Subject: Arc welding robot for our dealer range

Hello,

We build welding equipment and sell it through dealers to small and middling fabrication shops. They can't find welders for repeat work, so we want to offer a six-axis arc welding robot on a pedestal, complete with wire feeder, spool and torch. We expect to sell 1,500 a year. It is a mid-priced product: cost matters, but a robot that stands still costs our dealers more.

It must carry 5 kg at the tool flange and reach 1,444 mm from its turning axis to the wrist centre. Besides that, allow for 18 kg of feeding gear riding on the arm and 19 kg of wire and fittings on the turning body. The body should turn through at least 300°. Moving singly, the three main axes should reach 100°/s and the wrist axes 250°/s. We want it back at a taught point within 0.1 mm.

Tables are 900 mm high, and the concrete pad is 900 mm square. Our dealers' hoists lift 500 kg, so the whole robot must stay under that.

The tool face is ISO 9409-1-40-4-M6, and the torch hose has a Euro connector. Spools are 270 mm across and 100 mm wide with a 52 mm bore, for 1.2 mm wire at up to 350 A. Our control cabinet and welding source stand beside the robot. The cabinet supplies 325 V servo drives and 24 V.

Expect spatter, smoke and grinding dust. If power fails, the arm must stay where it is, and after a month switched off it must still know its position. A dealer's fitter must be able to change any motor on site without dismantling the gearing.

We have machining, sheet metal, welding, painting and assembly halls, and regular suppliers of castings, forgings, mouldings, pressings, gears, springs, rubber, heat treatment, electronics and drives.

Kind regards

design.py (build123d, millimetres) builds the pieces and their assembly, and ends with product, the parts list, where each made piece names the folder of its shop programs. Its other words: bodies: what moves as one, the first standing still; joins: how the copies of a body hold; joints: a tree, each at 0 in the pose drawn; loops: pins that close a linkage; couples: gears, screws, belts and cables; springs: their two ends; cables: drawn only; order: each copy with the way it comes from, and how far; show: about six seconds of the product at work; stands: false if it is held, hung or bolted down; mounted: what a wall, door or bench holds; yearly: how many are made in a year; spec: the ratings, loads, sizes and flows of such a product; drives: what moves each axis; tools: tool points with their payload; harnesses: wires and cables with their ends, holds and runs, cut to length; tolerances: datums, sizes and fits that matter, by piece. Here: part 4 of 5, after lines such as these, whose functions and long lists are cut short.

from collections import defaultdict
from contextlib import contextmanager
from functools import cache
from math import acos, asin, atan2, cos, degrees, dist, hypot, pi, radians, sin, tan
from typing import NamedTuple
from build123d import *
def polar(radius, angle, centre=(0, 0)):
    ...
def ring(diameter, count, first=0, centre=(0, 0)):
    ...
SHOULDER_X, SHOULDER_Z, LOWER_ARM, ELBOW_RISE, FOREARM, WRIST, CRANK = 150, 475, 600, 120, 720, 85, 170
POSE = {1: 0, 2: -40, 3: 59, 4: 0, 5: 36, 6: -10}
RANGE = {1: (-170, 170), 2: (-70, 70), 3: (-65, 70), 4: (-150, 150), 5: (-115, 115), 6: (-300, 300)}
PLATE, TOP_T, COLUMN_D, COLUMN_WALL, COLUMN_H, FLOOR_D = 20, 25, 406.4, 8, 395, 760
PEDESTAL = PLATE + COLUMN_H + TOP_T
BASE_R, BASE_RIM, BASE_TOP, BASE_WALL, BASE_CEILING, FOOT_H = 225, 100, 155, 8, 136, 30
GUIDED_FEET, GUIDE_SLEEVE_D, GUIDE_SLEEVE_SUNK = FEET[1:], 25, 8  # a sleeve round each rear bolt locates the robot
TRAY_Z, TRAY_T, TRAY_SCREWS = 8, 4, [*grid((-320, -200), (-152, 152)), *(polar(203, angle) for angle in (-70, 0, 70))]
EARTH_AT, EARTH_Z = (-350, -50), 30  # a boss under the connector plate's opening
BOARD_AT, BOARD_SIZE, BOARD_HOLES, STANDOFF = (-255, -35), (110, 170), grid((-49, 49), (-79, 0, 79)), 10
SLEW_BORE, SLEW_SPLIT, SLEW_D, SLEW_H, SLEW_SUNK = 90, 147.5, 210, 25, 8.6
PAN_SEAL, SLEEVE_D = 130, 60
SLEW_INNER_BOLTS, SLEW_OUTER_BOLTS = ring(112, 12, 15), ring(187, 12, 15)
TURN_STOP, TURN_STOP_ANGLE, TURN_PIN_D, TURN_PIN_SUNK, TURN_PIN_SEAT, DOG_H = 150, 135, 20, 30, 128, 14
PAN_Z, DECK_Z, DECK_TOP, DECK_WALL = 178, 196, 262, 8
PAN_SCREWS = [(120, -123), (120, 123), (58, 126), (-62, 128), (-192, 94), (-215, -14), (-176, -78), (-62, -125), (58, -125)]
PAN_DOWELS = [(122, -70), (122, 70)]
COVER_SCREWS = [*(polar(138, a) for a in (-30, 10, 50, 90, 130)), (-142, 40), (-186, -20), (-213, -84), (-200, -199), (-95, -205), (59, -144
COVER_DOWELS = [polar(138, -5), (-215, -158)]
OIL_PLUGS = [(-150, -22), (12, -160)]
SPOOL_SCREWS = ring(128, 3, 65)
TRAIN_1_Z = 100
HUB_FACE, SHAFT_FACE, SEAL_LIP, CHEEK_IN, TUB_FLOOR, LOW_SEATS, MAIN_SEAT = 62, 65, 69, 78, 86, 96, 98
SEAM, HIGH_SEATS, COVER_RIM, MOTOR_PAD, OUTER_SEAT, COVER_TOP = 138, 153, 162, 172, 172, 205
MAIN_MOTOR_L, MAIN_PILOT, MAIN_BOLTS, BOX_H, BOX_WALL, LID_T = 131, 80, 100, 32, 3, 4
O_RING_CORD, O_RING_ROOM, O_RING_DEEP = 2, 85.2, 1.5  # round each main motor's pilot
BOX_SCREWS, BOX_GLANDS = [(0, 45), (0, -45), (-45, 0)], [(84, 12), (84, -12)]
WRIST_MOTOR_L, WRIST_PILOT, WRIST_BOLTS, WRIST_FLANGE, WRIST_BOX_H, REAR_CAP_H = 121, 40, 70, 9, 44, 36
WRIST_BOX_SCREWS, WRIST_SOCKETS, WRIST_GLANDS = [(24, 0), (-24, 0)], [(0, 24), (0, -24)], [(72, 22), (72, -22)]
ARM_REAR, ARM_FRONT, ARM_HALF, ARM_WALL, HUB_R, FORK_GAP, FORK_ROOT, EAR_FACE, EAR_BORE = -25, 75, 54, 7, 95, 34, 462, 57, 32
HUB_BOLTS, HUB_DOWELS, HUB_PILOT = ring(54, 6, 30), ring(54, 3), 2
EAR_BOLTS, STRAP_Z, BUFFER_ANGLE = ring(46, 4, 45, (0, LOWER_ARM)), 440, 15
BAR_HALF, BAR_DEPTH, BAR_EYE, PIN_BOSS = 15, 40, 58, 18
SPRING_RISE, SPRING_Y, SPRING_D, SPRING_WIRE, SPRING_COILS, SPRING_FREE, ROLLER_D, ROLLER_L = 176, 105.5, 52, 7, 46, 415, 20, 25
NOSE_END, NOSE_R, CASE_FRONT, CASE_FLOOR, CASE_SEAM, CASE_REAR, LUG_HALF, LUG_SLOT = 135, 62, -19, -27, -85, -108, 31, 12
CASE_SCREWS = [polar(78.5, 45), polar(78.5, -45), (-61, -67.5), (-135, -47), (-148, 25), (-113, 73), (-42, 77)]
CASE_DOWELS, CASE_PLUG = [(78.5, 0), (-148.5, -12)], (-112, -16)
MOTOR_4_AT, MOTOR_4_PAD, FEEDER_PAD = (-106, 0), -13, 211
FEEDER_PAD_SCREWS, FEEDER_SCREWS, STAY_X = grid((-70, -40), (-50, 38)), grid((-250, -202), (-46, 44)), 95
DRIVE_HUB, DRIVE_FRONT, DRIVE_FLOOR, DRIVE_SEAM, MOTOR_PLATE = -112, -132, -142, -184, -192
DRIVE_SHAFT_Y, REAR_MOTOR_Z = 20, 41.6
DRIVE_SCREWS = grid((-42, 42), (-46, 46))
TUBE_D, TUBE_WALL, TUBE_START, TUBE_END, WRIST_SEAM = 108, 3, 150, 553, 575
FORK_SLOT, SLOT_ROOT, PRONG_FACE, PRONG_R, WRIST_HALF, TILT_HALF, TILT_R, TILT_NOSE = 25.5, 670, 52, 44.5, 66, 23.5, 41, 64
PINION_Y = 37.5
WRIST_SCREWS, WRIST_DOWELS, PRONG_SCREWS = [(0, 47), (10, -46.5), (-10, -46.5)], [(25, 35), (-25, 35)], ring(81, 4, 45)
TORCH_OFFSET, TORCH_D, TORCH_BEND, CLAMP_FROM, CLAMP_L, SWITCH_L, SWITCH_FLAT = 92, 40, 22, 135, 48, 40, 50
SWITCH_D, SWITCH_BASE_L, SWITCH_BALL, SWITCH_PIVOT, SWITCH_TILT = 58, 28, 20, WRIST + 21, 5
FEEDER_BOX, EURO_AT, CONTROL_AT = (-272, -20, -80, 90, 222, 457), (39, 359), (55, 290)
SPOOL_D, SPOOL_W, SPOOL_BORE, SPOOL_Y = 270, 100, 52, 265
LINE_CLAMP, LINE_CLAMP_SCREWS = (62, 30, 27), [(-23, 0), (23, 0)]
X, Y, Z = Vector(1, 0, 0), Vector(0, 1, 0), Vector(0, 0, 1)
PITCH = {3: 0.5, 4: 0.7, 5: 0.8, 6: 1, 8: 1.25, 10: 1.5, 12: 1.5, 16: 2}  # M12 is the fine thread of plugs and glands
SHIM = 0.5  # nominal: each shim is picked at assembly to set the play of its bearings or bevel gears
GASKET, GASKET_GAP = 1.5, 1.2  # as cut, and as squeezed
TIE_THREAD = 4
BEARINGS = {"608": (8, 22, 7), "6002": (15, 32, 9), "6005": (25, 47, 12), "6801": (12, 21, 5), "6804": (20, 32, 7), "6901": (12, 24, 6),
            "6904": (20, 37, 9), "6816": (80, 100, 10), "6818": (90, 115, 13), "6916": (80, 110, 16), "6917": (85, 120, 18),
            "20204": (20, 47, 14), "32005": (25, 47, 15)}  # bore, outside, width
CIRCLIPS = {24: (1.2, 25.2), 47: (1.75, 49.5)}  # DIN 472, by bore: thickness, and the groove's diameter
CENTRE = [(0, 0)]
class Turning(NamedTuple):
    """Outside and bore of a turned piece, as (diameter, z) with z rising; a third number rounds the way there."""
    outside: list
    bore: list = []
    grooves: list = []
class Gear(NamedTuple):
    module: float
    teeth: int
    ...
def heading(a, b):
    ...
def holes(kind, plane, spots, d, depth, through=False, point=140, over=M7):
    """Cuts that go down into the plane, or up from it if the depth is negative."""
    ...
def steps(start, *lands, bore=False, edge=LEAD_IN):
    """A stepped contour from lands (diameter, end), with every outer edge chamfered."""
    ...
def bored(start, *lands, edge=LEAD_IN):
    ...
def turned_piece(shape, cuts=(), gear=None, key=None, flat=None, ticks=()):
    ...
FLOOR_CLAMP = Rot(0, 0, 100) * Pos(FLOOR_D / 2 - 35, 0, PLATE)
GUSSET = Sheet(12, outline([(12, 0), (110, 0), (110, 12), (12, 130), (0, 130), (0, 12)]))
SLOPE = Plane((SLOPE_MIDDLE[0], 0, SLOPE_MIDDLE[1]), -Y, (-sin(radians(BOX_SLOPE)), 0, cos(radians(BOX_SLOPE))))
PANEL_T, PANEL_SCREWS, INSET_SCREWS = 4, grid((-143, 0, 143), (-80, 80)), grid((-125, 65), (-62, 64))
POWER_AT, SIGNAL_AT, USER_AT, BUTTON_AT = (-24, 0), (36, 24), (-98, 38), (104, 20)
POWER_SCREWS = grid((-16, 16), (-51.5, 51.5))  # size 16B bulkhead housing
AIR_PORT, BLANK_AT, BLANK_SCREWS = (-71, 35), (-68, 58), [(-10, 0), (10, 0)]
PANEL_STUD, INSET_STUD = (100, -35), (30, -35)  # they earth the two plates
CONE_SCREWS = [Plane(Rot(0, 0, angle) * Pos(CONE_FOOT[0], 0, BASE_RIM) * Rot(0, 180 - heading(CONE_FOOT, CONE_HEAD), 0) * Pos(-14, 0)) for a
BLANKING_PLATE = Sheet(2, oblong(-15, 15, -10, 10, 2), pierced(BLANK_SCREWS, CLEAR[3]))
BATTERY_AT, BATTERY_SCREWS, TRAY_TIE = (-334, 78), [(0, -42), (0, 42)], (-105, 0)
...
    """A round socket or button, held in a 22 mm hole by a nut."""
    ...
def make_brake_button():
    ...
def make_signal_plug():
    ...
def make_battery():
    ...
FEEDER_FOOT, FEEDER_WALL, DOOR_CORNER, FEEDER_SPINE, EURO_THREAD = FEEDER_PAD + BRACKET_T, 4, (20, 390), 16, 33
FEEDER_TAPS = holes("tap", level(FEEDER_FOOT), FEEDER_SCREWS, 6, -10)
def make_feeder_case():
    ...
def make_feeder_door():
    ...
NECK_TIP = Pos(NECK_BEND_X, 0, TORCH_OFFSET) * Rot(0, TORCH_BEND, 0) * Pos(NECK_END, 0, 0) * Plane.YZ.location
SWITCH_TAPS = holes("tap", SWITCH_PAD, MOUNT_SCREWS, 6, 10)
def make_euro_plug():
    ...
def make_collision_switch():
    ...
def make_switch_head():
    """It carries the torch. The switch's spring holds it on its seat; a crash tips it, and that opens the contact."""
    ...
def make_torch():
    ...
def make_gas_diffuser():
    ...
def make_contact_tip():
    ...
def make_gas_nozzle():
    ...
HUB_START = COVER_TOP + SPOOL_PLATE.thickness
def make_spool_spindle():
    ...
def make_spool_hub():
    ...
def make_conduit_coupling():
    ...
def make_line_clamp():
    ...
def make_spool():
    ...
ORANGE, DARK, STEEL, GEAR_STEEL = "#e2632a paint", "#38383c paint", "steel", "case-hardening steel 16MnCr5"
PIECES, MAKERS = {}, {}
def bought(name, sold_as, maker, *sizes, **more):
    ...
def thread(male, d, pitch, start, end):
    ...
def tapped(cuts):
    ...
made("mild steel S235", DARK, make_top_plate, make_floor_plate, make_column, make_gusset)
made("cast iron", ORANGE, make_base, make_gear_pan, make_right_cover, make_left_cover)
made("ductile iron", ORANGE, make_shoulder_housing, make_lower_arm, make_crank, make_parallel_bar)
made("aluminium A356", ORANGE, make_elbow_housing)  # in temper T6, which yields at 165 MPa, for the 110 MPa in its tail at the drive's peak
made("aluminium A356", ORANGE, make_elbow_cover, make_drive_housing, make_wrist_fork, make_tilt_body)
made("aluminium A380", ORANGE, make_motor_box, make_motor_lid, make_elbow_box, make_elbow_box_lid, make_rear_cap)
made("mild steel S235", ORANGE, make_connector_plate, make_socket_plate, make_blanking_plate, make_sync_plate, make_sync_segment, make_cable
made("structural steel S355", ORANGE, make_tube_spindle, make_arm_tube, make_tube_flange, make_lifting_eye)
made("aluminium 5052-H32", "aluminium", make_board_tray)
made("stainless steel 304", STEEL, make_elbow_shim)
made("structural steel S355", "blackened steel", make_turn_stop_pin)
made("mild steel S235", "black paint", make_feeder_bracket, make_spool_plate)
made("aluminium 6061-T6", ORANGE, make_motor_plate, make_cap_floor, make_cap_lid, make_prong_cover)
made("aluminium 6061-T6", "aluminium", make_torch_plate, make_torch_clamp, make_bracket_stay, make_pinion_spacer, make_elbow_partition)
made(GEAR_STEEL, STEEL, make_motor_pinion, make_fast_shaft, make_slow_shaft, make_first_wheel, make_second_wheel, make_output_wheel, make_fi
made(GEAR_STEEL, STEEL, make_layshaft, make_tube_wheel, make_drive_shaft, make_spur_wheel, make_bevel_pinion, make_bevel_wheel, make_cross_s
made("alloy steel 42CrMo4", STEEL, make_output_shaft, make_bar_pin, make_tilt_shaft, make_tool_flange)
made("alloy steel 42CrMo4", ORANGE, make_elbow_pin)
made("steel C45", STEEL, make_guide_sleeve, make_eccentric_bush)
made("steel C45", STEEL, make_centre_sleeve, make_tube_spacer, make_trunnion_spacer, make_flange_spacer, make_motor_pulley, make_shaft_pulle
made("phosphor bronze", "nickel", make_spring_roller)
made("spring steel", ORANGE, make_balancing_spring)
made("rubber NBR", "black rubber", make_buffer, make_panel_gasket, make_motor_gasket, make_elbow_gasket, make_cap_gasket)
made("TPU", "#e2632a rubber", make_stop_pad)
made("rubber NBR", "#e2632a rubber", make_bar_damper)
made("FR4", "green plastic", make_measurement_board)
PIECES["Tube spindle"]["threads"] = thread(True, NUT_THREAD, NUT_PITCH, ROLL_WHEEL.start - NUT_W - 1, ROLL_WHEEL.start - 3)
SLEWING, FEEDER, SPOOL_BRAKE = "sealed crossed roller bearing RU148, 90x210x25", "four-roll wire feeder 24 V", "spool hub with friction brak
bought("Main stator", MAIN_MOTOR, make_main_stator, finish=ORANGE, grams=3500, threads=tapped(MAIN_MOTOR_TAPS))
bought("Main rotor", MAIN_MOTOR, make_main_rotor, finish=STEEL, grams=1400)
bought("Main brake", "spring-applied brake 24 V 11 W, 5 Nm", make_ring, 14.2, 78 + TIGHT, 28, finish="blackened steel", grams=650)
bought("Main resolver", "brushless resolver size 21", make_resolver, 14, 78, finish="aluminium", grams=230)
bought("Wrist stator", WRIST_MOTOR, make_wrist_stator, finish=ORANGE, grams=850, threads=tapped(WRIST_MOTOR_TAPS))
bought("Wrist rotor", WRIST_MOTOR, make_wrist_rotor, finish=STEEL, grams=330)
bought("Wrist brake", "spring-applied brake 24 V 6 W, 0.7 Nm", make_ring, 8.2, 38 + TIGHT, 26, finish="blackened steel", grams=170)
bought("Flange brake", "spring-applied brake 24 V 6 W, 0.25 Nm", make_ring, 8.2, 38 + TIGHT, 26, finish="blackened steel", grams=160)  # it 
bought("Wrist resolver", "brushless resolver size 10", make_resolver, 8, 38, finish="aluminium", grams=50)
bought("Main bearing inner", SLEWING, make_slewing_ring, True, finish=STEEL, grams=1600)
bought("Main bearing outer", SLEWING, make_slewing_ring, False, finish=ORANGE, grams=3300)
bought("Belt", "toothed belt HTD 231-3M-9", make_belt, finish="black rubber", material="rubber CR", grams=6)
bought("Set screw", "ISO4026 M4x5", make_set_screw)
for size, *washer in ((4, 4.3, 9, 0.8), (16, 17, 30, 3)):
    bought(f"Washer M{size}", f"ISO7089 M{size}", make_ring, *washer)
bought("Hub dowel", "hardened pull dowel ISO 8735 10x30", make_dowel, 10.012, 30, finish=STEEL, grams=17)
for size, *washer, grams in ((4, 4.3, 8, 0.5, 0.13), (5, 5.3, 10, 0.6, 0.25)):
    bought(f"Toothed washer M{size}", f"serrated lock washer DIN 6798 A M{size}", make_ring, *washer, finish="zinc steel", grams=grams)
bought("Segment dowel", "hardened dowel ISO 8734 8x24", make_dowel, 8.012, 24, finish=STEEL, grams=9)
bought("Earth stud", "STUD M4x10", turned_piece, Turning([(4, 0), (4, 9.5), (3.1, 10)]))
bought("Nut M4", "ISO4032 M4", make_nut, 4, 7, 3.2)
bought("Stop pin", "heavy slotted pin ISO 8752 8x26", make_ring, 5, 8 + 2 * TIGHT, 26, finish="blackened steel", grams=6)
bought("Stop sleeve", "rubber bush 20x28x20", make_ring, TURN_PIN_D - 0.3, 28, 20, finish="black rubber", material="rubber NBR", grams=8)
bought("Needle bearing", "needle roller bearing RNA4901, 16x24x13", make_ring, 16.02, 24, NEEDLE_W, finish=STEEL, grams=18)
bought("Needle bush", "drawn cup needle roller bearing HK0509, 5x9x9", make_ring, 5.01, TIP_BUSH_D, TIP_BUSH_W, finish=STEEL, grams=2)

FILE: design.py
bought("Grease nipple", "flush grease nipple DIN 3405 A M6", make_nipple, finish="zinc steel", grams=2, threads=thread(True, 6, 1, 0, -5))
bought("Pin washer", "shaft end washer 6.4x32x2", make_ring, 6.4, 32, 2, finish=ORANGE, grams=12)
bought("Motor O-ring", f"ORING {MAIN_PILOT}x{O_RING_CORD}", make_o_ring, MAIN_PILOT, O_RING_CORD, material="rubber NBR")
bought("Sealing disc", "steel sealing ring for bearing 32005", make_ring, 25.1, 46, SEAL_DISC, finish="zinc steel", grams=3)
bought("Buffer sleeve", "flanged compression limiter M6, 6 long", turned_piece,
       Turning(steps(0, (8, BUFFER_SEAT - 1), (13.5, BUFFER_SEAT), edge=0), bored(0, (6.4, BUFFER_SEAT), edge=0)), finish="zinc steel", grams=2)
for bore, (thickness, _) in CIRCLIPS.items():
    bought(f"Circlip {bore}", f"circlip DIN 472 {bore}x{thickness}", make_circlip, bore, finish="blackened steel", material="spring steel", flexible=True)
bought("End washer", "shaft end washer 6.4x23x2", make_ring, 6.4, 23, 2, finish="zinc steel", grams=6)
bought("Standoff", f"STANDOFF M3x{STANDOFF}", make_ring, 3, 4.2, STANDOFF)
bought("Lock nut", "lock nut KMK15 M75x2 with locking screws", make_lock_nut, finish=STEEL, grams=330, threads=thread(False, NUT_THREAD, NUT_PITCH, 0, NUT_W))
bought("Oil plug", "magnetic screw plug M12x1.5 with captive seal", make_oil_plug, finish=ORANGE, grams=13, threads=thread(True, 12, 1.5, 0, -10))
bought("Drain plug", "breather drain M12x1.5", make_drain_plug, finish="nickel", grams=9, threads=thread(True, 12, 1.5, 0, -TRAY_T))
bought("Sleeve grommet", f"diaphragm grommet {SLEEVE_BORE}, for a {BUNDLE_D} mm bundle", make_sleeve_grommet, finish="black rubber", material="rubber CR", grams=14)
bought("Air port plug", "screw plug M12x1.5", make_oil_plug, finish=ORANGE, grams=12, threads=thread(True, 12, 1.5, 0, -10))
bought("Spring pin", "shoulder screw ISO 7379 12x25 M10", make_shoulder_screw, finish=STEEL, grams=48, threads=thread(True, 10, 1.5, 0, -16))
bought("Tie mount", f"cable tie mount with M{TIE_THREAD} steel stud", make_tie_mount, finish="black plastic", material="PA6", grams=4,
       threads=thread(True, TIE_THREAD, PITCH[TIE_THREAD], 0, -TIE_STUD))
bought("Power socket", "heavy-duty bulkhead socket 16B, 40 poles 10 A", make_power_socket, finish="#8b8f90 paint", grams=320)
bought("Power plug", "heavy-duty hood plug 16B, 40 poles 10 A", make_power_plug, finish="#aaa9a2 paint", grams=380)
for title, poles, finish in (("Signal", 12, "#d9d6c8 plastic"), ("User", 6, "black plastic")):
    bought(f"{title} socket", f"round panel socket, {poles} poles", make_panel_part, (29, 3), (23, 18), finish="nickel", grams=45,
           threads=thread(True, 22, 1, 0, -14) + thread(True, 23, 1, 5, 18))
    bought(f"{title} plug", f"round angled plug, {poles} poles", make_signal_plug, finish=finish, grams=90, threads=thread(False, 23, 1, 8, 18))
bought("Brake button", "guarded push button 22 mm, 24 V 6 A", make_brake_button, finish="#45474a plastic", grams=45, threads=thread(True, 22, 1, 0, -14))
bought("Panel nut", "panel nut M22x1", make_nut, 22, 27, 4, finish="nickel", grams=8, threads=thread(False, 22, 1, 0, 4))
bought("Battery", "lithium battery pack 3.6 V 17 Ah, with fuse and blocking diode", make_battery, finish="blue plastic", grams=120)
bought("Feeder case", FEEDER, make_feeder_case, finish="#2b2b2d plastic", grams=5000, threads=tapped(FEEDER_TAPS))
bought("Feeder door", FEEDER, make_feeder_door, finish="#c22f30 plastic", grams=200)
bought("Euro plug", "Euro torch connector with bend guard", make_euro_plug, finish="#33302c plastic", grams=350, threads=thread(False, EURO_THREAD, 2, 0, 14))
PIECES["Feeder case"]["threads"].append({"male": True, "d": EURO_THREAD, "pitch": 2, "from": [FEEDER_BOX[1] + 10, *EURO_AT], "to": [FEEDER_BOX[1] + 22, *EURO_AT]})
SWITCH = "insulating torch collision switch with sprung head, trips at 8 Nm"
bought("Collision switch", SWITCH, make_collision_switch, finish="#2b2b2d plastic", grams=250)
bought("Switch head", SWITCH, make_switch_head, finish="#2b2b2d plastic", grams=130, threads=tapped(SWITCH_TAPS))
bought("Torch", "air-cooled robot welding torch 350 A, 22 degree neck", make_torch, finish="black plastic", grams=950,
       threads=tapped(holes("tap", Plane(NECK_TIP), CENTRE, 10, 12)))
bought("Gas diffuser", "gas diffuser M10", make_gas_diffuser, finish="nickel", grams=110, threads=thread(True, 10, 1.5, 0, -10) + thread(False, 6, 1, 76, 66))
bought("Contact tip", "contact tip M6 for 1.2 mm wire", make_contact_tip, finish="copper", grams=15, threads=thread(True, 6, 1, 76, 68))
bought("Gas nozzle", "push-on gas nozzle 14", make_gas_nozzle, finish="#6f655c paint", material="copper", grams=60)
bought("Conduit coupling", "insulating wire conduit coupling M12x1.5 with collet and ceramic inlet cone", make_conduit_coupling, finish="black plastic",
       material="PA6-GF30", grams=9, threads=thread(True, 12, 1.5, 0, -SPOOL_PLATE_T - 2))  # it keeps the live wire off the earthed spool plate
bought("Line clamp", "twin hose clamp for 16 and 9 mm, with steel cover plate", make_line_clamp, finish="black plastic", grams=75)
bought("Spool spindle", SPOOL_BRAKE, make_spool_spindle, finish="black paint", grams=600)
bought("Spool hub", SPOOL_BRAKE, make_spool_hub, finish="black plastic", grams=260, threads=thread(True, 48, 3, SPOOL_Y + SPOOL_W + 14, SPOOL_Y + SPOOL_W - 2))
bought("Spool nut", "spool hub nut M48x3", make_ring, 48, 76, 12, finish="black plastic", grams=35, threads=thread(False, 48, 3, 0, 12))
bought("Spool", "spool of 1.2 mm welding wire", make_spool, finish="#e9e4cf plastic", grams=650)
bought("Welding wire", "spool of 1.2 mm welding wire", make_ring, 170, 202, SPOOL_W - 14, finish="copper", grams=5200)

# ---------------------------------------------------------------- where the links stand
ALONG, RIGHT, LEFT, FLIP = Plane.YZ.location, Plane.XZ.location, Plane((0, 0, 0), X, Y).location, Rot(180, 0, 0)
BASE = Pos(0, 0, PEDESTAL) * Rot(0, 0, -90)
TURRET = BASE * Rot(0, 0, POSE[1])
ARM = TURRET * Pos(SHOULDER_X, 0, SHOULDER_Z) * Rot(0, POSE[2], 0)
CRANK_AT = ARM * Rot(0, POSE[3], 0)
BAR = CRANK_AT * Pos(-CRANK, 0, 0) * Rot(0, -POSE[3], 0)
ELBOW = ARM * Pos(0, 0, LOWER_ARM) * Rot(0, POSE[3], 0)
TUBE = ELBOW * Pos(0, 0, ELBOW_RISE) * Rot(POSE[4], 0, 0)
FORK = TUBE * Pos(FOREARM, 0, 0)
TILT = FORK * Rot(0, POSE[5], 0)
FLANGE = TILT * Rot(POSE[6], 0, 0)
GEARCASE, SPINE, PANEL_AT = ELBOW * station(0).location, TUBE * ALONG, BASE * SLOPE.offset(GASKET_GAP).location

# ---------------------------------------------------------------- copies, their bodies and joins, in the order of assembly
PLACES, BODIES, JOINS, JOINTS, COUPLES, BENCHES = defaultdict(list), {"base": []}, [], [], [], [[]]
MOTORS, GLANDS, TIES = {}, {}, {}


def up(z, spot=(0, 0)):
    return Pos(*spot, z)


def point(place, *p):
    return [round(v, 3) for v in (place * Pos(*(p or (0, 0, 0)))).position]


def way(place, direction):
    return [round(v, 5) for v in (place * Pos(Vector(direction))).position - place.position]


def copy(piece, body, place):
    PLACES[piece].append(place)
    name = f"{piece}-{len(PLACES[piece])}"
    BODIES.setdefault(body, []).append(name)
    return name


def step(names, place, *moves):
    """One step of assembly; the moves lead from the place outward, in its own frame."""
    moves = [Vector(move) for move in moves]
    if len(moves) > 1:
        BENCHES[-1].append({"put": names, "path": [way(place, move) for move in moves]})
    else:
        BENCHES[-1].append({"put": names} | ({"from": way(place, moves[0].normalized()), "travel": round(moves[0].length)} if moves else {}))


def fit(piece, body, place, *moves, on=None, by="press"):
    name = copy(piece, body, place)
    step([name], place, *moves)
    if on:
        JOINS.append([name, on, by])
    return name


@contextmanager
def bench(title, place, *moves):
    """What is fitted within is built aside, and then goes in as one."""
    BENCHES.append([])
    yield
    steps_aside = BENCHES.pop()
    BENCHES[-1].append({"group": title, "steps": steps_aside})
    step([f"@{title}"], place, *moves)


def screw(d, length, button=False, painted=False):
    standard = "ISO7380" if button else "ISO4762"
    title = f"{'painted ' * painted}{'button' if button else 'cap'} screw".capitalize()
    return bought(f"{title} M{d}x{length}", f"{standard} M{d}x{length}", make_screw, standard, d, length, **({"finish": ORANGE} if painted else {}))


def screws(piece, body, place, spots, z=0, under=False, way_in=()):
    """Screws whose heads bear at height z of the place, from above or from under it."""
    places = [place * up(z, spot) * (FLIP if under else Location()) for spot in spots]
    step([copy(piece, body, p) for p in places], places[0], *(way_in or [Z * (int(piece.rpartition("x")[2]) + 25)]))


def washers(d, body, place, spots, z=0):
    step([copy(f"Washer M{d}", body, place * up(z, spot)) for spot in spots], place, Z * 30)


def shim(d, body, place, travel):
    bore = {22: 16, 23: 20, 32: 25, 52: 42, 86: 80, 110: 100}[d]
    fit(bought(f"Shim {d}", f"shim ring {bore}x{d}x{SHIM}", make_ring, bore, d - 0.1, SHIM, finish=STEEL, material="steel DC01"), body, place, Z * travel)


def dowel(d, length, body, place, spot, z, side, into):
    fit(bought(f"Dowel {d}x{length}", f"ISO2338 {d}x{length}", make_dowel, d, length), body, place * up(z - length / 2, spot), Z * side * 30, on=into)


def locating_pins(d, length, body, place, spots, z, side, into):
    """A round dowel, and a diamond pin with its lands square to the line between them, so that their distance may stray."""
    dowel(d, length, body, place, spots[0], z, side, into)
    piece = bought(f"Diamond pin {d}x{length}", f"hardened and ground diamond dowel pin {d}x{length}, shank r6", make_diamond_pin, d, length, finish=STEEL, material="tool steel O1")
    middle = place * up(z, spots[1]) * Rot(0, 0, heading(*spots)) * (FLIP if side < 0 else Location())
    fit(piece, body, middle * up(-length / 2), Z * 30, on=into)


def bearing(size, place, travel, shaft, housing, sealed=False):
    """shaft and housing: (body, copy) that each ring is pressed to; without a copy, the ring is a sliding fit."""
    names, code = [], f"{size} 2RS" if sealed else size
    for inner, (body, seat) in ((True, shaft), (False, housing)):
        kind, grams = SEALED_BEARINGS[size] if sealed else LARGER_BEARINGS.get(size, ("BEARING", 0))
        more = {"finish": STEEL, "grams": round(grams * (0.35 if inner else 0.65))} if grams else {}
        names.append(copy(bought(f"Bearing {code} {'inner' if inner else 'outer'}", f"{kind} {code}", make_bearing_ring, size, inner, **more), body, place))
        if seat:
            JOINS.append([names[-1], seat, "press"])
    step(names, place, Z * travel)


def seal(shaft, d, width):
    size = f"{shaft}x{d}x{width}"
    return bought(f"Lip seal {size}", f"radial shaft seal {size} NBR", make_lip_seal, shaft, d, width, finish="black rubber", material="rubber NBR", grams=round(d * width / 18))


def end_cap(d, width, finish=ORANGE):
    return bought(f"End cap {d}", f"sealing end cap {d}x{width} NBR", make_end_cap, d, width, finish=finish, material="rubber NBR", grams=round(d * d / 130))


def key(size, body, place, *moves):
    title = f"{size.width}x{size.height}x{size.length}"
    piece = bought(f"Key {title}", f"parallel key DIN 6885 A {title}", make_key, size, finish=STEEL, material="steel C45")
    fit(piece, body, place * Pos(size.floor, 0, size.start), X * 12, *moves)


def sleeve(length, body, place, travel):
    piece = bought(f"Spacer sleeve {length:.0f}", f"steel spacer sleeve 8.2x11x{length:.0f}", make_ring, 8.2, 11, length, finish=STEEL, material="steel C45")
    fit(piece, body, place, Z * travel)


def gland(title, d, body, place):
    piece = bought(f"Gland {round(d * 10)}", f"cable gland M12x1.5, closed on {d} mm", make_gland, d + 0.1, finish=ORANGE, grams=14, threads=thread(True, 12, 1.5, 0, -5))
    GLANDS[title] = (fit(piece, body, place, Z * 20), place)


def tie_mount(title, body, place, *moves):
    """The cables pass it along its y."""
    TIES[title] = (fit("Tie mount", body, place, Z * 12, *moves), place)


def hinge(name, on, moves, place, **more):
    JOINTS.append({"name": name, "type": "hinge", "on": on, "moves": moves, "at": point(place), "axis": way(place, Z), **more})


def axis(number, on, moves, place):
    hinge(f"axis {number}", on, moves, place, range=[end - POSE[number] for end in RANGE[number]])


def couple(follows, drive, ratio, *between, **more):
    COUPLES.append({"follows": follows, "drive": drive, "ratio": ratio, "between": list(between), **more})


def meshed(place, gear, mate_place, mate):
    """The place turned about its z until the gear's gaps meet the teeth of its mate."""
    def toward(own, other):
        seen = own.inverse() * other
        return heading((0, 0), tuple(seen.position) if isinstance(gear, Gear) else way(seen, Z))

    return place * Rot(0, 0, toward(place, mate_place) + (180 + toward(mate_place, place) * mate.teeth) / gear.teeth)


def servomotor(number, body, place, rotor_place):
    size, cavity, brake_l = ("Main", 80, 28) if number < 4 else ("Wrist", 76, 26)
    pair = [copy(f"{size} stator", body, place), copy(f"{size} rotor", f"rotor {number}", rotor_place)]
    step(pair, place)
    fit("Flange brake" if number == 6 else f"{size} brake", body, place * up(cavity), Z * 100, on=pair[0])
    fit(f"{size} resolver", body, place * up(cavity + brake_l), Z * 80, on=pair[0])
    hinge(f"rotor {number}", body, f"rotor {number}", rotor_place)
    MOTORS[number] = (*pair, place)


axis(1, "base", "shoulder", BASE * up(BASE_TOP))
axis(2, "shoulder", "lower arm", ARM * LEFT)
axis(3, "lower arm", "upper arm", ELBOW * LEFT)
axis(4, "upper arm", "tube", SPINE)
axis(5, "tube", "wrist", FORK * LEFT)
axis(6, "wrist", "flange", FLANGE * ALONG * up(WRIST))
hinge("crank", "shoulder", "crank", CRANK_AT * LEFT)
hinge("bar", "crank", "bar", BAR * LEFT)

POWER_D, SIGNAL_D, WRIST_POWER_D, WRIST_SIGNAL_D = 7.2, 4, 7.9, 5  # cables across
OUTPUTS = {1: BASE * up(TRAIN_1_Z), 2: ARM * LEFT, 3: CRANK_AT * RIGHT}
HOUSING = "Shoulder housing-1"


def train_places(number):
    """The train's frame, then its slow shaft, fast shaft and motor pinion, in mesh."""
    train = TRAINS[number]
    frame = TURRET * train.plane.location
    slow = meshed(frame * up(0, train.slow), THIRD_PINION, OUTPUTS[number], MAIN_WHEEL)
    fast = meshed(frame * up(0, train.fast), SECOND_PINION, slow, SECOND_WHEEL)
    return frame, slow, fast, meshed(frame * up(0, train.motor), MOTOR_PINION, fast, FIRST_WHEEL)


def intermediate_shafts(number):
    """The slow shaft, and the fast one slid into mesh with it from the side. The bearings are pressed on by their inner rings;
    their outer rings, which bear a standing load, slide into H7 seats, so that no press goes through the balls.
    The shafts of axis 1 are upright, and their upper bearings, which stand above the oil, are sealed."""
    train, (frame, slow, fast, _) = TRAINS[number], train_places(number)
    aside = (Vector(train.fast) - Vector(train.slow)).normalized() * 30
    for speed, place, wheel, size, race, moves in (("Slow", slow, "Second wheel", SECOND_KEY, "6005", []), ("Fast", fast, "First wheel", FIRST_KEY, "6002", [aside])):
        body = f"{speed.lower()} shaft {number}"
        with bench(body, frame, *moves):
            shaft = fit(f"{speed} shaft", body, place)
            key(size, body, place)
            fit(wheel, body, place, Z * (-50 if speed == "Fast" else 50), on=shaft)
            bearing(race, place * up(LOW_SEATS - BEARINGS[race][2]), -30, (body, shaft), ("shoulder", None))
            bearing(race, place * up(HIGH_SEATS), 30, (body, shaft), ("shoulder", None), sealed=number == 1)
        hinge(body, "shoulder", body, place * up(MAIN_WHEEL.end))


def eccentric_bush(number, high, casting):
    """The bush at one end of a slow shaft, pressed into its casting from the chamber's side; in a cover or the pan, onto a shim."""
    train, (frame, slow, _, _), travel = TRAINS[number], train_places(number), -90 if high else 90
    seat = HIGH_SEATS if high else LOW_SEATS - BUSH_W
    if casting != HOUSING:
        shim(52, "shoulder", slow * up(seat + (BUSH_W if high else -SHIM)), travel)
    fit("Eccentric bush", "shoulder", frame * up(seat, train.bush) * Rot(0, 0, heading(train.slow, train.fast)), Z * travel, on=casting)


def main_drive(number):
    train, (frame, _, _, pinion) = TRAINS[number], train_places(number)
    motor = frame * up(MOTOR_PAD, train.motor) * Rot(0, 0, train.box)
    with bench(f"motor {number}", motor, Z * 300):
        servomotor(number, "shoulder", motor, pinion * up(MOTOR_PAD))
        fit("Motor pinion", f"rotor {number}", pinion, Z * -40, on=MOTORS[number][1])  # the press bears on the rotor's rear end, not on its bearings
        fit("Motor O-ring", "shoulder", motor * up(-O_RING_DEEP / 2), Z * -70)
    corners = ring(MAIN_BOLTS, 4, 45)
    if number == 1:
        stay = motor * up(10, corners.pop(1)) * Rot(0, 0, 135)
        with bench("cable stay", stay, Z * 150):
            fit("Cable stay", "shoulder", stay)
            tie_mount("stay", "shoulder", stay * CABLE_STAY_TIE)
        screws(screw(6, 20, painted=True), "shoulder", stay, CENTRE, CABLE_STAY.thickness, way_in=[Z * 150])
    screws(screw(6, 20, painted=True), "shoulder", motor, corners, 10, way_in=[Z * 150])
    box = motor * up(MAIN_MOTOR_L)
    fit("Motor box", "shoulder", box, Z, X * 48, Z * 60)  # on flange sealant, as are the elbow's box and the rear cap
    screws(screw(4, 10), "shoulder", box, BOX_SCREWS, BOX_WALL, way_in=[Z * 50])
    for kind, d, spot in zip("pr", (POWER_D, SIGNAL_D), BOX_GLANDS):
        gland(f"{kind}{number}", d, "shoulder", box * up(0, spot) * FLIP)
    wheel, joint = {1: ("Fixed wheel-1", "axis 1"), 2: ("Output wheel-1", "axis 2"), 3: ("Output wheel-2", "crank")}[number]
    couple(f"slow shaft {number}", joint, (-1 if number == 2 else 1) * MAIN_WHEEL.teeth / THIRD_PINION.teeth, f"Slow shaft-{number}", wheel)
    couple(f"fast shaft {number}", f"slow shaft {number}", -SECOND_WHEEL.teeth / SECOND_PINION.teeth, f"Fast shaft-{number}", f"Second wheel-{number}")
    couple(f"rotor {number}", f"fast shaft {number}", -FIRST_WHEEL.teeth / MOTOR_PINION.teeth, f"Motor pinion-{number}", f"First wheel-{number}")


def side_gearbox(number):
    frame, _, fast, _ = train_places(number)
    hand, output = HAND[number], OUTPUTS[number]
    body, shaft, cover = ("lower arm", "Output shaft-1", "Left cover") if number == 2 else ("crank", "Output shaft-2", "Right cover")
    fit(seal(80, 100, 7), "shoulder", frame * up(SEAL_LIP + 2), Z * 90, on=HOUSING)
    eccentric_bush(number, False, HOUSING)
    locating_pins(8, 20, "shoulder", frame, handed(COVER_DOWELS, hand), SEAM, 1, HOUSING)
    with bench(f"gear set {number}", frame, Z * 120):  # the shafts are meshed in a nest, and the cover then carries them in
        intermediate_shafts(number)
        with bench(f"output {number}", frame, Vector(TRAINS[number].slow).normalized() * -30):
            fit("Output shaft", body, output)
            key(MAIN_KEY, body, output)
            fit("Output wheel", body, output, Z * 100, on=shaft)
            bearing("6917", frame * up(MAIN_SEAT - 18), -40, (body, shaft), ("shoulder", None))
            bearing("6916", frame * up(OUTER_SEAT), 30, (body, shaft), ("shoulder", None))
        shim(32, "shoulder", fast * up(HIGH_SEATS + 9), 20)
        shim(110, "shoulder", frame * up(OUTER_SEAT + 16), 20)
        with bench(cover.lower(), frame, Z * 70):
            eccentric_bush(number, True, fit(cover, "shoulder", frame))
    screws(screw(8, 35, painted=True), "shoulder", frame, handed(COVER_SCREWS, hand), COVER_RIM - 2)
    fit(seal(80, 100, 7), "shoulder", frame * up(OUTPUT_END) * FLIP, Z * -30, on=f"{cover}-1")
    for spot in handed(OIL_PLUGS, hand):
        fit("Oil plug", "shoulder", frame * up(COVER_RIM + 2, spot), Z * 30)
    lug = frame * Rot(0, 0, 90 * hand) * Pos(SPRING_RISE, 0, 0)
    fit("Lifting eye", "shoulder", lug * up(SEAM), X * 60)
    screws(screw(6, 16, painted=True), "shoulder", frame, handed(EYE_SCREWS, hand), SEAM + LIFTING_EYE.thickness)
    fit("Spring roller", "shoulder", lug * up(LUG_IN) * FLIP, Z * 30)
    fit("Spring pin", "shoulder", lug * up(LUG_IN) * FLIP, Z * 50)


def pedestal():
    floor = fit("Floor plate", "base", BASE * up(-PEDESTAL))
    column = fit("Column", "base", BASE * up(PLATE - PEDESTAL), Z * 50, on=floor, by="weld")  # fillet welds
    for angle in range(30, 360, 60):
        place = BASE * Rot(0, 0, angle) * Pos(COLUMN_D / 2, GUSSET.thickness / 2, PLATE - PEDESTAL) * RIGHT
        JOINS.append([fit("Gusset", "base", place, X * 200, on=floor, by="weld"), column, "weld"])
    top = fit("Top plate", "base", BASE * up(-TOP_T), Z * 50, on=column, by="weld")
    for foot in GUIDED_FEET:
        fit("Guide sleeve", "base", BASE * up(0, foot), Z * 30, on=top)


def axis_1_unit():
    frame, _, fast, _ = train_places(1)
    fit("Shoulder housing", "shoulder", TURRET)
    fit(seal(SLEEVE_D, 80, 8), "shoulder", frame * up(HIGH_SEATS + 8) * FLIP, Z * 90, on=HOUSING)
    eccentric_bush(1, True, HOUSING)
    locating_pins(8, 20, "shoulder", TURRET, PAN_DOWELS, DECK_Z, -1, HOUSING)
    with bench("gear set 1", frame, Z * -100):  # the shafts are meshed in a nest, and the pan then carries them in
        intermediate_shafts(1)
        with bench("fixed wheel", frame, Vector(DECK_SLOW).normalized() * -30):
            wheel = fit("Fixed wheel", "base", OUTPUTS[1])
            fit("Centre sleeve", "base", OUTPUTS[1], Z * 50, on=wheel)
        shim(32, "shoulder", fast * up(LOW_SEATS - 9 - SHIM), -20)
        with bench("pan", TURRET, Z * -50):
            pan = fit("Gear pan", "shoulder", TURRET)
            eccentric_bush(1, False, pan)
            fit(seal(PAN_SEAL, 150, 10), "shoulder", TURRET * up(DECK_Z - 12), Z * 30, on=pan)
    screws(screw(8, 25), "shoulder", TURRET, PAN_SCREWS, PAN_Z + 8, under=True)
    step([copy("Main bearing inner", "base", BASE * up(BASE_TOP)), copy("Main bearing outer", "shoulder", TURRET * up(BASE_TOP))], BASE, Z * -40)
    screws(screw(8, 25), "shoulder", TURRET, SLEW_OUTER_BOLTS, BASE_TOP + SLEW_SUNK, under=True)
    with bench("base", BASE, Z * -80):
        stop = BASE * up(0, polar(TURN_STOP, TURN_STOP_ANGLE))
        pin = fit("Turn stop pin", "base", stop, Z * 40, on=fit("Base", "base", BASE))
        fit("Stop sleeve", "base", stop * up(PAN_Z - 23), Z * 30, on=pin)
        fit("Toothed washer M5", "base", BASE * up(EARTH_Z, EARTH_AT), Z * 20)
        screws(screw(5, 10), "base", BASE, [EARTH_AT], EARTH_Z + 0.6)
        for plane in CONE_SCREWS:
            screws(screw(5, 8, True, True), "base", BASE * plane.location, CENTRE)
    screws(screw(8, 60), "base", BASE, SLEW_INNER_BOLTS, BASE_CEILING, under=True)
    board = BASE * up(TRAY_Z - TRAY_T, BOARD_AT)
    with bench("measurement unit", BASE, Z * -80):
        tray = fit("Board tray", "base", BASE * up(TRAY_Z - TRAY_T))
        for spot in BOARD_HOLES:
            fit("Standoff", "base", board * up(0, spot), Z * -15, on=tray)
        fit("Measurement board", "base", board * up(STANDOFF), Z * 30)
        screws(screw(3, 6), "base", board, BOARD_HOLES, STANDOFF + 1.6)
        fit("Battery", "base", BASE * up(TRAY_Z, BATTERY_AT), Z * 30)
        screws(screw(4, 6, button=True), "base", BASE * up(TRAY_Z, BATTERY_AT), BATTERY_SCREWS, 2)
        fit("Drain plug", "base", BASE * up(TRAY_Z - TRAY_T, TRAY_DRAIN) * FLIP, Z * 20)
        tie_mount("tray", "base", BASE * up(TRAY_Z, TRAY_TIE))
    screws(screw(5, 12, button=True), "base", BASE, TRAY_SCREWS, TRAY_Z - TRAY_T, under=True)

def connector_panel():
    inset = PANEL_AT * up(2 * PANEL_T)
    fit("Panel gasket", "base", PANEL_AT * up(-GASKET_GAP), Z * 20)
    with bench("connector panel", PANEL_AT, Z * 60):
        for piece, spot, z in (("Connector plate", PANEL_STUD, 0), ("Socket plate", INSET_STUD, PANEL_T)):
            stud = PANEL_AT * up(z + PANEL_T, spot) * FLIP
            fit("Earth stud", "base", stud, Z * -20, on=fit(piece, "base", PANEL_AT * up(z), Z * 20))
            fit("Toothed washer M4", "base", stud * up(PANEL_T), Z * 20)
            fit("Nut M4", "base", stud * up(PANEL_T + 0.5), Z * 20)
        fit("Air port plug", "base", inset * up(0, AIR_PORT), Z * 20)
        fit("Blanking plate", "base", inset * up(0, BLANK_AT), Z * 20)
        screws(screw(3, 5, True, True), "base", inset * up(0, BLANK_AT), BLANK_SCREWS, BLANKING_PLATE.thickness)
        screws(screw(4, 8, True, True), "base", inset, INSET_SCREWS)
        fit("Power socket", "base", inset * up(0, POWER_AT), Z * 30)
        screws(screw(4, 8, button=True), "base", inset * up(0, POWER_AT), POWER_SCREWS, 4)
        for piece, spot, plate in (("Signal socket", SIGNAL_AT, PANEL_T), ("User socket", USER_AT, PANEL_T), ("Brake button", BUTTON_AT, 0)):
            fit(piece, "base", PANEL_AT * up(plate + PANEL_T, spot), Z * 30)
            fit("Panel nut", "base", PANEL_AT * up(plate - 4, spot), Z * -30)
    screws(screw(5, 12, True, True), "base", PANEL_AT, PANEL_SCREWS, PANEL_T)
    fit("Power plug", "base", inset * up(0, POWER_AT), Z * 40, on="Power socket-1", by="snap")  # two levers lock over its pegs
    fit("Signal plug", "base", inset * up(0, SIGNAL_AT), Z * 40)
    fit("User plug", "base", inset * up(0, USER_AT), Z * 40)


def buffer(body, place):
    fit("Buffer", body, place, Z * 30)
    fit("Buffer sleeve", body, place, Z * 30)
    screws(screw(6, 14, button=True), body, place, CENTRE, BUFFER_SEAT)


def hub_dowels(number, body, into, *moves):
    names = [copy("Hub dowel", body, OUTPUTS[number] * up(SHAFT_FACE - 15, spot)) for spot in HUB_DOWELS]
    step(names, OUTPUTS[number], *moves)
    JOINS.extend([name, into, "press"] for name in names)


def bar_pin(body, place, boss, into):
    fit("Bar pin", body, place * LEFT, Z * 50, on=into)
    fit("Pin washer", body, place * RIGHT * up(-boss), Z * 20)
    screws(screw(6, 14, button=True), body, place * RIGHT, CENTRE, 2 - boss)


def lower_arm():
    body = "lower arm"
    for angle, side in ARM_STOPS:
        pad = TURRET * cheek_plane(angle).location * up(STOP_PAD_W / 2 + 1) * Rot(-90 * side, 0, 0)
        fit("Stop pad", "shoulder", pad, Y * (-30 * side), on=HOUSING, by="glue")
    with bench(body, TURRET, Y * -(HUB_PILOT + 0.5), Vector(70, 0, 400)):
        arm = fit("Lower arm", body, ARM)
        bearing("6816", ARM * RIGHT * up(-CRANK_SHOULDER), 30, ("crank", None), (body, arm))
        fit("Sync segment", body, ARM * RIGHT * up(-HUB_FACE - SEGMENT_FOOT), Z * -20)
        screws(screw(5, 16, painted=True), body, ARM * RIGHT, SEGMENT_SCREWS, -HUB_FACE - SEGMENT_WEB, under=True)
        for spot in SEGMENT_DOWELS:  # with the segment screwed on, the reamer goes once more through it and the hub together
            fit("Segment dowel", body, ARM * RIGHT * up(-HUB_FACE - 12, spot), Z * -40, on=arm)
        buffer(body, ARM * BUFFER_PAD.location)
        for k, plane in enumerate(ARM_TIES):
            place = plane.location * FLIP * up(ARM_WALL)
            moves = (way(place.inverse(), move) for move in ((0, -plane.origin.Y, ARM_WINDOW - plane.origin.Z), X * -140))
            tie_mount(f"arm{k}", body, ARM * place, *moves)
        strap = fit("Damper strap", body, ARM * Plane((12, -ARM_HALF - 2, STRAP_Z), -X, Y).location, X * 60)
        for side, hand in ((RIGHT, 1), (LEFT, -1)):
            screws(screw(5, 8, True, True), body, ARM * side, [(12, hand * STRAP_Z)], ARM_HALF + 2)
        fit("Bar damper", body, ARM * ALONG * up(ARM_REAR - 10, (0, STRAP_Z)), Z * -20, on=strap, by="glue")
    hub_dowels(2, body, arm, Z * -40, Y * 130)
    with bench("crank", TURRET, Y * 37, Vector(-400, 0, -30)):
        crank = fit("Crank", "crank", CRANK_AT)
        bar_pin("crank", BAR, CRANK_BOSS, crank)
        hub_dowels(3, "crank", crank, Z * 30)
    for number, link, cover in ((2, body, "Left cover-1"), (3, "crank", "Right cover-1")):
        screws(screw(10, 130), link, OUTPUTS[number], HUB_BOLTS, BOLT_SEAT)
        fit(end_cap(110, 8), "shoulder", TURRET * TRAINS[number].plane.location * up(COVER_TOP - 8), Z * 20, on=cover)


def belt(body, frame, z, shaft, motor, travel):
    return fit("Belt", body, frame * up(z, shaft) * Rot(0, 0, heading(shaft, motor)), Z * travel)


def wrist_motor(number, body, place, rotor_place, pulley_place, travel, joint, large, loop):
    """The open end of its pulley slides into the slack belt; the motor is then drawn outward and screwed down."""
    rotor = f"rotor {number}"
    with bench(f"motor {number}", place, Z * travel):
        servomotor(number, body, place, rotor_place)
        small = fit("Motor pulley", rotor, pulley_place, Z * 40)
        fit("Set screw", rotor, pulley_place * ALONG * up(SHAFT_FLAT + 5, (0, -PULLEY_HUB / 2)), Z * 10)
    washers(4, body, place, ring(WRIST_BOLTS, 4, 45), WRIST_FLANGE)
    screws(screw(4, 16, painted=True), body, place, ring(WRIST_BOLTS, 4, 45), WRIST_FLANGE + 0.8)
    couple(rotor, joint, LARGE_TEETH / SMALL_TEETH, small, large, belt=loop)


# The wrist's gears in mesh, from each output back to its drive shaft. Axis 5 runs on the right, axis 6 on the left.
BACK = FORK * ALONG * FLIP
WRIST_HAND = {5: -1, 6: 1}
BEVEL_AT = {5: TILT * RIGHT, 6: meshed(FORK * LEFT, MITRE, FLANGE * ALONG, MITRE)}
PINION_AT = {k: meshed(BACK * Pos(s * PINION_Y, 0), BEVEL_PINION, BEVEL_AT[k], BEVEL_WHEEL) for k, s in WRIST_HAND.items()}
SHAFT_AT = {k: meshed(BACK * Pos(s * DRIVE_SHAFT_Y, 0), SHAFT_PINION, PINION_AT[k], SPUR_WHEEL) for k, s in WRIST_HAND.items()}


def wrist():
    fork, tilt = ("tube", fit("Wrist fork", "tube", TUBE)), ("wrist", "Tilt body-1")
    output, spindle = FLANGE * ALONG, ("flange", "Flange shaft-1")
    with bench("tilt body", TUBE, X * 120):
        fit("Tilt body", "wrist", TILT)
        with bench("flange shaft", output, Z * -120):
            fit("Flange shaft", "flange", output)
            shim(23, "flange", output * up(FLANGE_HEAD), 70)
            bearing("6804", output * up(FLANGE_BEARINGS[0]), 70, spindle, tilt)
            fit("Flange spacer", "flange", output, Z * 70)
        bearing("6904", output * up(FLANGE_BEARINGS[1]), 30, spindle, tilt)
        key(FLANGE_KEY, "flange", output)
        fit("Tool flange", "flange", output, Z * 30, on=spindle[1])
        fit("End washer", "flange", output * up(75), Z * 20)
        screws(screw(6, 12, button=True), "flange", output, CENTRE, 77)
        fit(end_cap(32, 5), "wrist", TILT * ALONG * up(TILT_BACK + 5) * FLIP, Z * 20, on=tilt[1])
        fit("Grease nipple", "wrist", TILT * TILT_NIPPLE.location, Z * 20)
    for spot in SHAFT_SPOTS:
        fit("Needle bush", "tube", SPINE * up(GEAR_FLOOR, spot), Z * -40, on=fork[1])
    for seat, *_ in FORK_NIPPLES:
        fit("Grease nipple", "tube", TUBE * seat.location, Z * 20)
    for number, piece, body in ((5, "Tilt shaft", "wrist"), (6, "Cross shaft", "cross shaft")):
        side, wheel, pinion = FORK * (RIGHT if number == 5 else LEFT), BEVEL_AT[number], PINION_AT[number]
        with bench(piece.lower(), wheel, Z * 70):
            shaft = (body, fit(piece, body, wheel, on=tilt[1] if number == 5 else None))
            if number == 6:
                bearing("6804", wheel * up(MITRE_BACK), 60, shaft, tilt)
            fit("Trunnion spacer", body, wheel * up(TILT_HALF), Z * 50)
            bearing("6804", wheel * up(TILT_HALF + SPACER_L), 50, shaft, fork)
            fit("Trunnion spacer", body, wheel * up(WHEEL_SEAT - SHIM - SPACER_L), Z * 50)
        lay = f"pinion {number}"
        with bench(lay, pinion, Z * 140):
            small = fit("Bevel pinion", lay, pinion)
            fit("Needle bearing", "tube", pinion * up(PINION_BEARINGS[0]), Z * 100, on=fork[1])
            fit("Pinion spacer", "tube", pinion, Z * 100)
            bearing("6901", pinion * up(PINION_BEARINGS[1]), 100, (lay, small), fork)
            key(SPUR_KEY, lay, pinion)
        fit("Circlip 24", "tube", pinion * up(PINION_CLIP), Z * 30, on=fork[1], by="snap")
        spur = fit("Spur wheel", lay, pinion, Z * 20, on=small)  # the pinion's nose is backed up through the open prong
        shim(22, body, wheel * up(WHEEL_SEAT - SHIM), 40)
        key(BEVEL_KEY, body, wheel)
        large = fit("Bevel wheel", body, wheel * up(PINION_Y), Z * 40, on=shaft[1])
        with bench(f"prong cover {number}", side, Z * 30):
            cover = fit("Prong cover", "tube", side)
            bearing("6801", side * up(WHEEL_BACK + 1), -20, (body, None), ("tube", cover))
            fit(end_cap(40, 4, "#3a3028 rubber"), "tube", side * up(WRIST_HALF - 4), Z * 20, on=cover)
        screws(screw(3, 10, painted=True), "tube", side, PRONG_SCREWS, PRONG_FACE + 3)
        hinge(lay, "tube", lay, pinion * up(PINION_BEARINGS[0]))
        couple(lay, "axis 5" if number == 5 else body, -WRIST_HAND[number] * BEVEL_WHEEL.teeth / BEVEL_PINION.teeth, small, large)
        couple(f"drive shaft {number}", lay, -SPUR_WHEEL.teeth / SHAFT_PINION.teeth, f"Drive shaft-{number - 4}", spur)
    hinge("cross shaft", "tube", "cross shaft", FORK * LEFT * up(MITRE_BACK))
    couple("cross shaft", "axis 6", -1, "Cross shaft-1", "Flange shaft-1")  # a differential: the shaft turns by axis 5 less axis 6


def wrist_drive():
    housing, motors, stages = ("tube", fit("Drive housing", "tube", SPINE)), dict(zip((5, 6), REAR_MOTORS)), {}
    for number in (5, 6):
        body, spot = f"drive shaft {number}", (WRIST_HAND[number] * DRIVE_SHAFT_Y, 0)
        bearing("608", SPINE * up(DRIVE_FLOOR, spot), -60, (body, f"Drive shaft-{number - 4}"), housing)
        fit("Drive shaft", body, SHAFT_AT[number], Z * -90)
        sleeve(DRIVE_FLOOR - PULLEY_X[number] - PULLEY_L, body, SHAFT_AT[number] * up(FOREARM - DRIVE_FLOOR), 60)
        key(DRIVE_KEYS[number], body, SHAFT_AT[number], Z * 60)
        hinge(body, "tube", body, SHAFT_AT[number] * up(SHAFT_SHOULDER))
    for number in (6, 5):
        body, seat = f"drive shaft {number}", SHAFT_AT[number] * up(FOREARM - PULLEY_X[number] - PULLEY_W)
        large = fit("Shaft pulley", body, seat, Z * 60, on=f"Drive shaft-{number - 4}")
        stages[number] = (body, large, belt("tube", SPINE, PULLEY_X[number], (WRIST_HAND[number] * DRIVE_SHAFT_Y, 0), motors[number], -60))
    fit("Motor plate", "tube", SPINE * up(MOTOR_PLATE), Z * -30)
    screws(screw(5, 16, painted=True), "tube", SPINE, DRIVE_SCREWS, MOTOR_PLATE, under=True)
    for number, spot in motors.items():
        motor = SPINE * up(MOTOR_PLATE, spot) * FLIP
        wrist_motor(number, "tube", motor, motor, SPINE * up(PULLEY_X[number], spot), 60, *stages[number])
    for port in BELT_PORTS:
        fit(end_cap(32, 5), "tube", SPINE * port.location * up(-5.5), Z * 20, on=housing[1])


MOTOR_4 = GEARCASE * up(MOTOR_4_PAD, MOTOR_4_AT) * Rot(0, 0, -90)
REAR_CAP = SPINE * up(MOTOR_PLATE - WRIST_MOTOR_L - CAP_FLOOR.thickness) * FLIP


def upper_arm():
    body = "upper arm"
    housing, spindle = (body, fit("Elbow housing", body, ELBOW)), ("tube", "Tube spindle-1")
    for side in (RIGHT, LEFT):
        fit(end_cap(40, 4, "#3a3028 rubber"), body, ELBOW * side * up(LUG_HALF - 15) * FLIP, Z * -30, on=housing[1])
        bearing("32005", ELBOW * side * up(LUG_HALF - 15), 30, ("lower arm", None), housing)
        fit("Sealing disc", "lower arm", ELBOW * side * up(LUG_HALF), Z * 20)
    bar_pin(body, BAR * up(LOWER_ARM), TAIL_BOSS, housing[1])
    bearing("6816", SPINE * up(CASE_FLOOR), -80, spindle, housing)
    with bench("arm tube", SPINE, Z * 300):
        fit("Tube spindle", "tube", SPINE)
        tube = fit("Arm tube", "tube", SPINE * up(TUBE_START), Z * 30, on=spindle[1], by="weld")  # butt welds on spigots; the journals are ground after them
        flange = fit("Tube flange", "tube", SPINE, Z * 30, on=tube, by="weld")
        for number, hand in WRIST_HAND.items():
            bearing("6801", SPINE * up(WRIST_SEAM - 16, (hand * DRIVE_SHAFT_Y, 0)), 30, (f"drive shaft {number}", f"Drive shaft-{number - 4}"), ("tube", flange))
        locating_pins(5, 12, "tube", SPINE, WRIST_DOWELS, WRIST_SEAM, 1, flange)
        bearing("6818", SPINE * up(NOSE_END - 18), -280, spindle, housing)
        shim(86, "tube", SPINE * up(SPINDLE_SHOULDER - SHIM), -130)
    lay, shaft = meshed(GEARCASE * up(0, LAYSHAFT_AT), ROLL_PINION, SPINE, ROLL_WHEEL), ("layshaft", "Layshaft-1")
    fit("Tube spacer", "tube", SPINE, Z * -120)
    locating_pins(5, 12, body, GEARCASE, PARTITION_DOWELS, PARTITION_X, -1, housing[1])
    with bench("partition", GEARCASE, Z * -110):  # on flange sealant, as is the cover
        partition = fit("Elbow partition", body, GEARCASE * up(PARTITION_X - PARTITION_T))
        fit(seal(SPACER_TRACK, 100, 6), body, GEARCASE * up(PARTITION_X - 5) * FLIP, Z * 20, on=partition)
        bearing("6801", lay * up(LAYSHAFT_SHOULDER), -20, shaft, (body, partition))
        fit(seal(LAYSHAFT_TRACK, 22, 5), body, GEARCASE * up(LAYSHAFT_SHOULDER, LAYSHAFT_AT) * FLIP, Z * 20, on=partition)
        fit("Layshaft", "layshaft", lay, Z * -40)
        key(LAYSHAFT_KEY, "layshaft", lay)
        large = fit("Shaft pulley", "layshaft", lay * up(PULLEY_4_X - PULLEY_W), Z * 40, on=shaft[1])
        loop = belt(body, GEARCASE, PULLEY_4_X - PULLEY_W, LAYSHAFT_AT, MOTOR_4_AT, 40)
    screws(screw(5, 20), body, GEARCASE, PARTITION_SCREWS, PARTITION_X - PARTITION_T, under=True)
    wrist_motor(4, body, MOTOR_4, MOTOR_4 * Rot(0, 0, 90), GEARCASE * up(PULLEY_4_X, MOTOR_4_AT) * FLIP, 200, "layshaft", large, loop)
    fit(end_cap(ROLL_PORT_D, 5), body, ELBOW * ROLL_PORT.location * up(-5.5), Z * 20, on=housing[1])
    key(ROLL_KEY, "tube", SPINE)
    with bench("tube wheel", SPINE, Z * -100):
        wheel = fit("Tube wheel", "tube", SPINE)
        fit("Stop pin", "tube", SPINE * up(ROLL_WHEEL.end, ROLL_STOP) * FLIP, Z * 20, on=wheel)
    fit("Lock nut", "tube", SPINE * up(ROLL_WHEEL.start - NUT_W), Z * -80)
    hinge("layshaft", body, "layshaft", lay * up(ROLL_WHEEL.end))
    couple("layshaft", "axis 4", -ROLL_WHEEL.teeth / ROLL_PINION.teeth, "Layshaft-1", "Tube wheel-1")
    locating_pins(5, 12, body, GEARCASE, CASE_DOWELS, CASE_SEAM, -1, housing[1])
    with bench("elbow cover", ELBOW, X * -60):
        cover = fit("Elbow cover", body, ELBOW)
        shim(22, body, lay * up(CASE_SEAM - 7 - SHIM), 20)
        bearing("608", lay * up(CASE_SEAM - 7), 20, ("layshaft", None), (body, cover))
        fit(seal(70, 85, 7), body, GEARCASE * up(CASE_REAR), Z * -20, on=cover)
        fit("Oil plug", body, GEARCASE * up(CASE_REAR + 1, CASE_PLUG) * FLIP, Z * 30)
    screws(screw(4, 25, painted=True), body, GEARCASE, CASE_SCREWS, CASE_REAR + 6, under=True)
    with bench("wrist drive", SPINE, Z * -760):
        wrist_drive()
    for angle in (0, 180):
        screws(screw(5, 10, painted=True), "tube", SPINE * Rot(0, 0, angle) * ALONG, [(0, HUB_SCREW_X)], DRIVE_HUB_R - 2)
    with bench("wrist", SPINE, Z * 40):
        wrist()
    for spot in WRIST_SCREWS:
        fit(screw(6, 50), "tube", SPINE * up(SCREW_SEAT, spot), Z * 112, Y * spot[1])
    box = MOTOR_4 * up(WRIST_MOTOR_L)
    fit("Elbow box", body, box, Z * 60)
    screws(screw(4, 10), body, box, WRIST_BOX_SCREWS, BOX_WALL)
    for kind, d, spot in zip("pr", (POWER_D, SIGNAL_D), WRIST_GLANDS):
        gland(f"{kind}4", d, body, box * up(0, spot) * FLIP)
    fit("Cap floor", "tube", REAR_CAP * up(-CAP_FLOOR.thickness), Z * 30)
    fit("Rear cap", "tube", REAR_CAP, Z * 50)
    screws(screw(4, 12, True, True), "tube", REAR_CAP, CAP_SCREWS, BOX_WALL, way_in=[Z * 55])
    for kind, d, spot in zip("pr", (WRIST_POWER_D, WRIST_SIGNAL_D), CAP_GLANDS):
        gland(f"{kind}56", d, "tube", REAR_CAP * up(REAR_CAP_H, spot))
    for k, plane in enumerate(ELBOW_TIES):
        tie_mount(f"elbow{k}", body, ELBOW * plane.location)


def linkage():
    for side in (RIGHT, LEFT):
        ear = ARM * up(LOWER_ARM) * side
        fit("Elbow shim", "lower arm", ear * up(EAR_FACE), Z * 20)
        fit("Elbow pin", "lower arm", ear, Z * 150)
        screws(screw(6, 16, painted=True), "lower arm", ear, ring(46, 4, 45), PIN_FLANGE)
        fit("Spring roller", "lower arm", ear * up(PIN_END), Z * 30)
        fit("End washer", "lower arm", ear * up(PIN_END + ROLLER_L), Z * 20)
        screws(screw(6, 12, button=True), "lower arm", ear, CENTRE, PIN_END + ROLLER_L + 2)
    ends = [("crank", BAR * LEFT), ("upper arm", BAR * up(LOWER_ARM) * LEFT)]
    with bench("parallel bar", CRANK_AT, Y * 23, X * -60, Vector(-300, 0, -100)):
        bar = fit("Parallel bar", "bar", BAR)
        for k, (body, end) in enumerate(ends, 1):
            fit(seal(BAR_PIN_COLLAR, 40, 5), "bar", end * up(-15.5), Z * -20, on=bar)
            bearing("20204", end * up(-9), 40, (body, None), ("bar", bar))
            fit("Circlip 47", "bar", end * up(5), Z * 30, on=bar, by="snap")
            fit("Grease nipple", "bar", BAR * BAR_NIPPLES[k - 1].location, Z * 20)
    for body, end in ends:
        fit("End washer", body, end * up(5), Z * 20)
        screws(screw(6, 12, button=True), body, end, CENTRE, 7)
        fit(end_cap(47, 5), "bar", end * up(BAR_HALF - 1), Z * 15, on=bar)


def balancers():
    springs = []
    for y in (-SPRING_Y, SPRING_Y):
        low, high = Vector(point(TURRET, SHOULDER_X, y, SHOULDER_Z + SPRING_RISE)), Vector(point(ARM, 0, y, LOWER_ARM))
        along = (high - low).normalized()
        place = Plane(low - along * (SPRING_L - SPRING_SPAN) / 2, Vector(way(TURRET, Y * y)).cross(along).normalized(), along).location
        name = fit("Balancing spring", "shoulder", place, Y * 100)  # hooked on with the lower arm upright, where it is shortest
        springs.append({"copy": name, "from": ["shoulder", list(low)], "to": ["lower arm", list(high)]})
    return springs


EURO = ELBOW * ALONG * up(FEEDER_BOX[1] + 10, EURO_AT)
BRACKET_AT = ELBOW * up(FEEDER_PAD) * Rot(0, 0, 90)
SPOOL_PLATE_AT = TURRET * TRAINS[2].plane.location * up(COVER_TOP) * Rot(0, 0, SPOOL_ARM_WAY)
LINE_CLAMPS = {"upper arm": BRACKET_AT * BRACKET_CLAMP, "shoulder": SPOOL_PLATE_AT * SHOULDER_CLAMP, "base": BASE * up(-PEDESTAL) * FLOOR_CLAMP}


def welding_gear():
    body = "upper arm"
    stay = ELBOW * Pos(STAY_X, 0, ELBOW_RISE) * LEFT
    fit("Bracket stay", body, stay, Z * 30)
    fit("Feeder bracket", body, BRACKET_AT, Z * 120)
    screws(screw(6, 12), body, ELBOW, FEEDER_PAD_SCREWS, FEEDER_FOOT)
    tie_mount("bracket", body, ELBOW * up(FEEDER_PAD, BRACKET_TIE) * FLIP * Rot(0, 0, 90))
    screws(screw(6, 50), body, stay, CENTRE, BRACKET_SIDE + BRACKET_T)
    step([copy("Feeder case", body, ELBOW), copy("Feeder door", body, ELBOW)], ELBOW, Z * 40)
    screws(screw(6, 12), body, ELBOW, FEEDER_SCREWS, FEEDER_PAD, under=True)
    fit("Euro plug", body, EURO, Z * 30)

    output = FLANGE * ALONG
    dowel(6, 12, "flange", output, TOOL_DOWEL[0], WRIST, 1, "Tool flange-1")
    switch = [copy("Collision switch", "flange", output), copy("Switch head", "torch", output)]
    step(switch, output, Z * 30)
    yielding = {motion: [-SWITCH_TILT, SWITCH_TILT] for motion in ("tilt", "lean", "turn")}
    hinge("collision switch", "flange", "torch", output * up(SWITCH_PIVOT), type="ball", range=yielding, holds_by=switch)
    screws(screw(6, 20), "flange", output, TOOL_BOLTS, WRIST + 10)
    locating_pins(5, 12, "torch", FLANGE, MOUNT_DOWELS, SWITCH_FLAT, 1, switch[1])
    with bench("torch mount", FLANGE, Z * 30):
        plate = fit("Torch plate", "torch", FLANGE * up(SWITCH_FLAT))
        locating_pins(5, 12, "torch", FLANGE, CLAMP_DOWELS, SWITCH_FLAT + MOUNT_T, 1, plate)
        collar = fit("Torch clamp", "torch", FLANGE * up(TORCH_OFFSET), Z * 30)
        screws(screw(6, 20), "torch", FLANGE, CLAMP_SCREWS, SWITCH_FLAT, under=True)
    screws(screw(6, 20), "torch", FLANGE, MOUNT_SCREWS, SWITCH_FLAT + MOUNT_T)
    with bench("torch", FLANGE, X * 220):
        fit("Torch", "torch", FLANGE, on=collar, by="clamp")
        diffuser = fit("Gas diffuser", "torch", FLANGE * NECK_TIP, Z * 20)
        fit("Contact tip", "torch", FLANGE * NECK_TIP, Z * 20)
        fit("Gas nozzle", "torch", FLANGE * NECK_TIP, Z * 80, on=diffuser)
    screws(screw(4, 16), "torch", FLANGE, PINCH_SCREWS, TORCH_OFFSET + CLAMP_EAR)

    side = TURRET * TRAINS[2].plane.location
    fit("Spool plate", "shoulder", SPOOL_PLATE_AT, Z * 30)
    screws(screw(8, 20), "shoulder", side, handed(SPOOL_SCREWS, -1), HUB_START)
    step([copy("Spool spindle", "shoulder", side), copy("Spool hub", "spool", side)], side, Z * 40)
    step([copy(screw(8, 16), "shoulder", side * up(HUB_START + 8, spot)) for spot in HUB_SCREWS], side, Z * 20)
    step([copy("Spool", "spool", side * up(SPOOL_Y)), copy("Welding wire", "spool", side * up(SPOOL_Y + 7))], side, Z * 140)
    fit("Spool nut", "spool", side * up(SPOOL_Y + SPOOL_W), Z * 40)
    hinge("spool", "shoulder", "spool", side * up(SPOOL_Y), holds_by=["Spool spindle-1", "Spool hub-1"])
    fit("Conduit coupling", "shoulder", SPOOL_PLATE_AT * CONDUIT_SEAT, Z * 30)
    for link, place in LINE_CLAMPS.items():
        fit("Line clamp", link, place, Z * 30)
        screws(screw(6, 35), link, place, LINE_CLAMP_SCREWS, LINE_CLAMP[2])
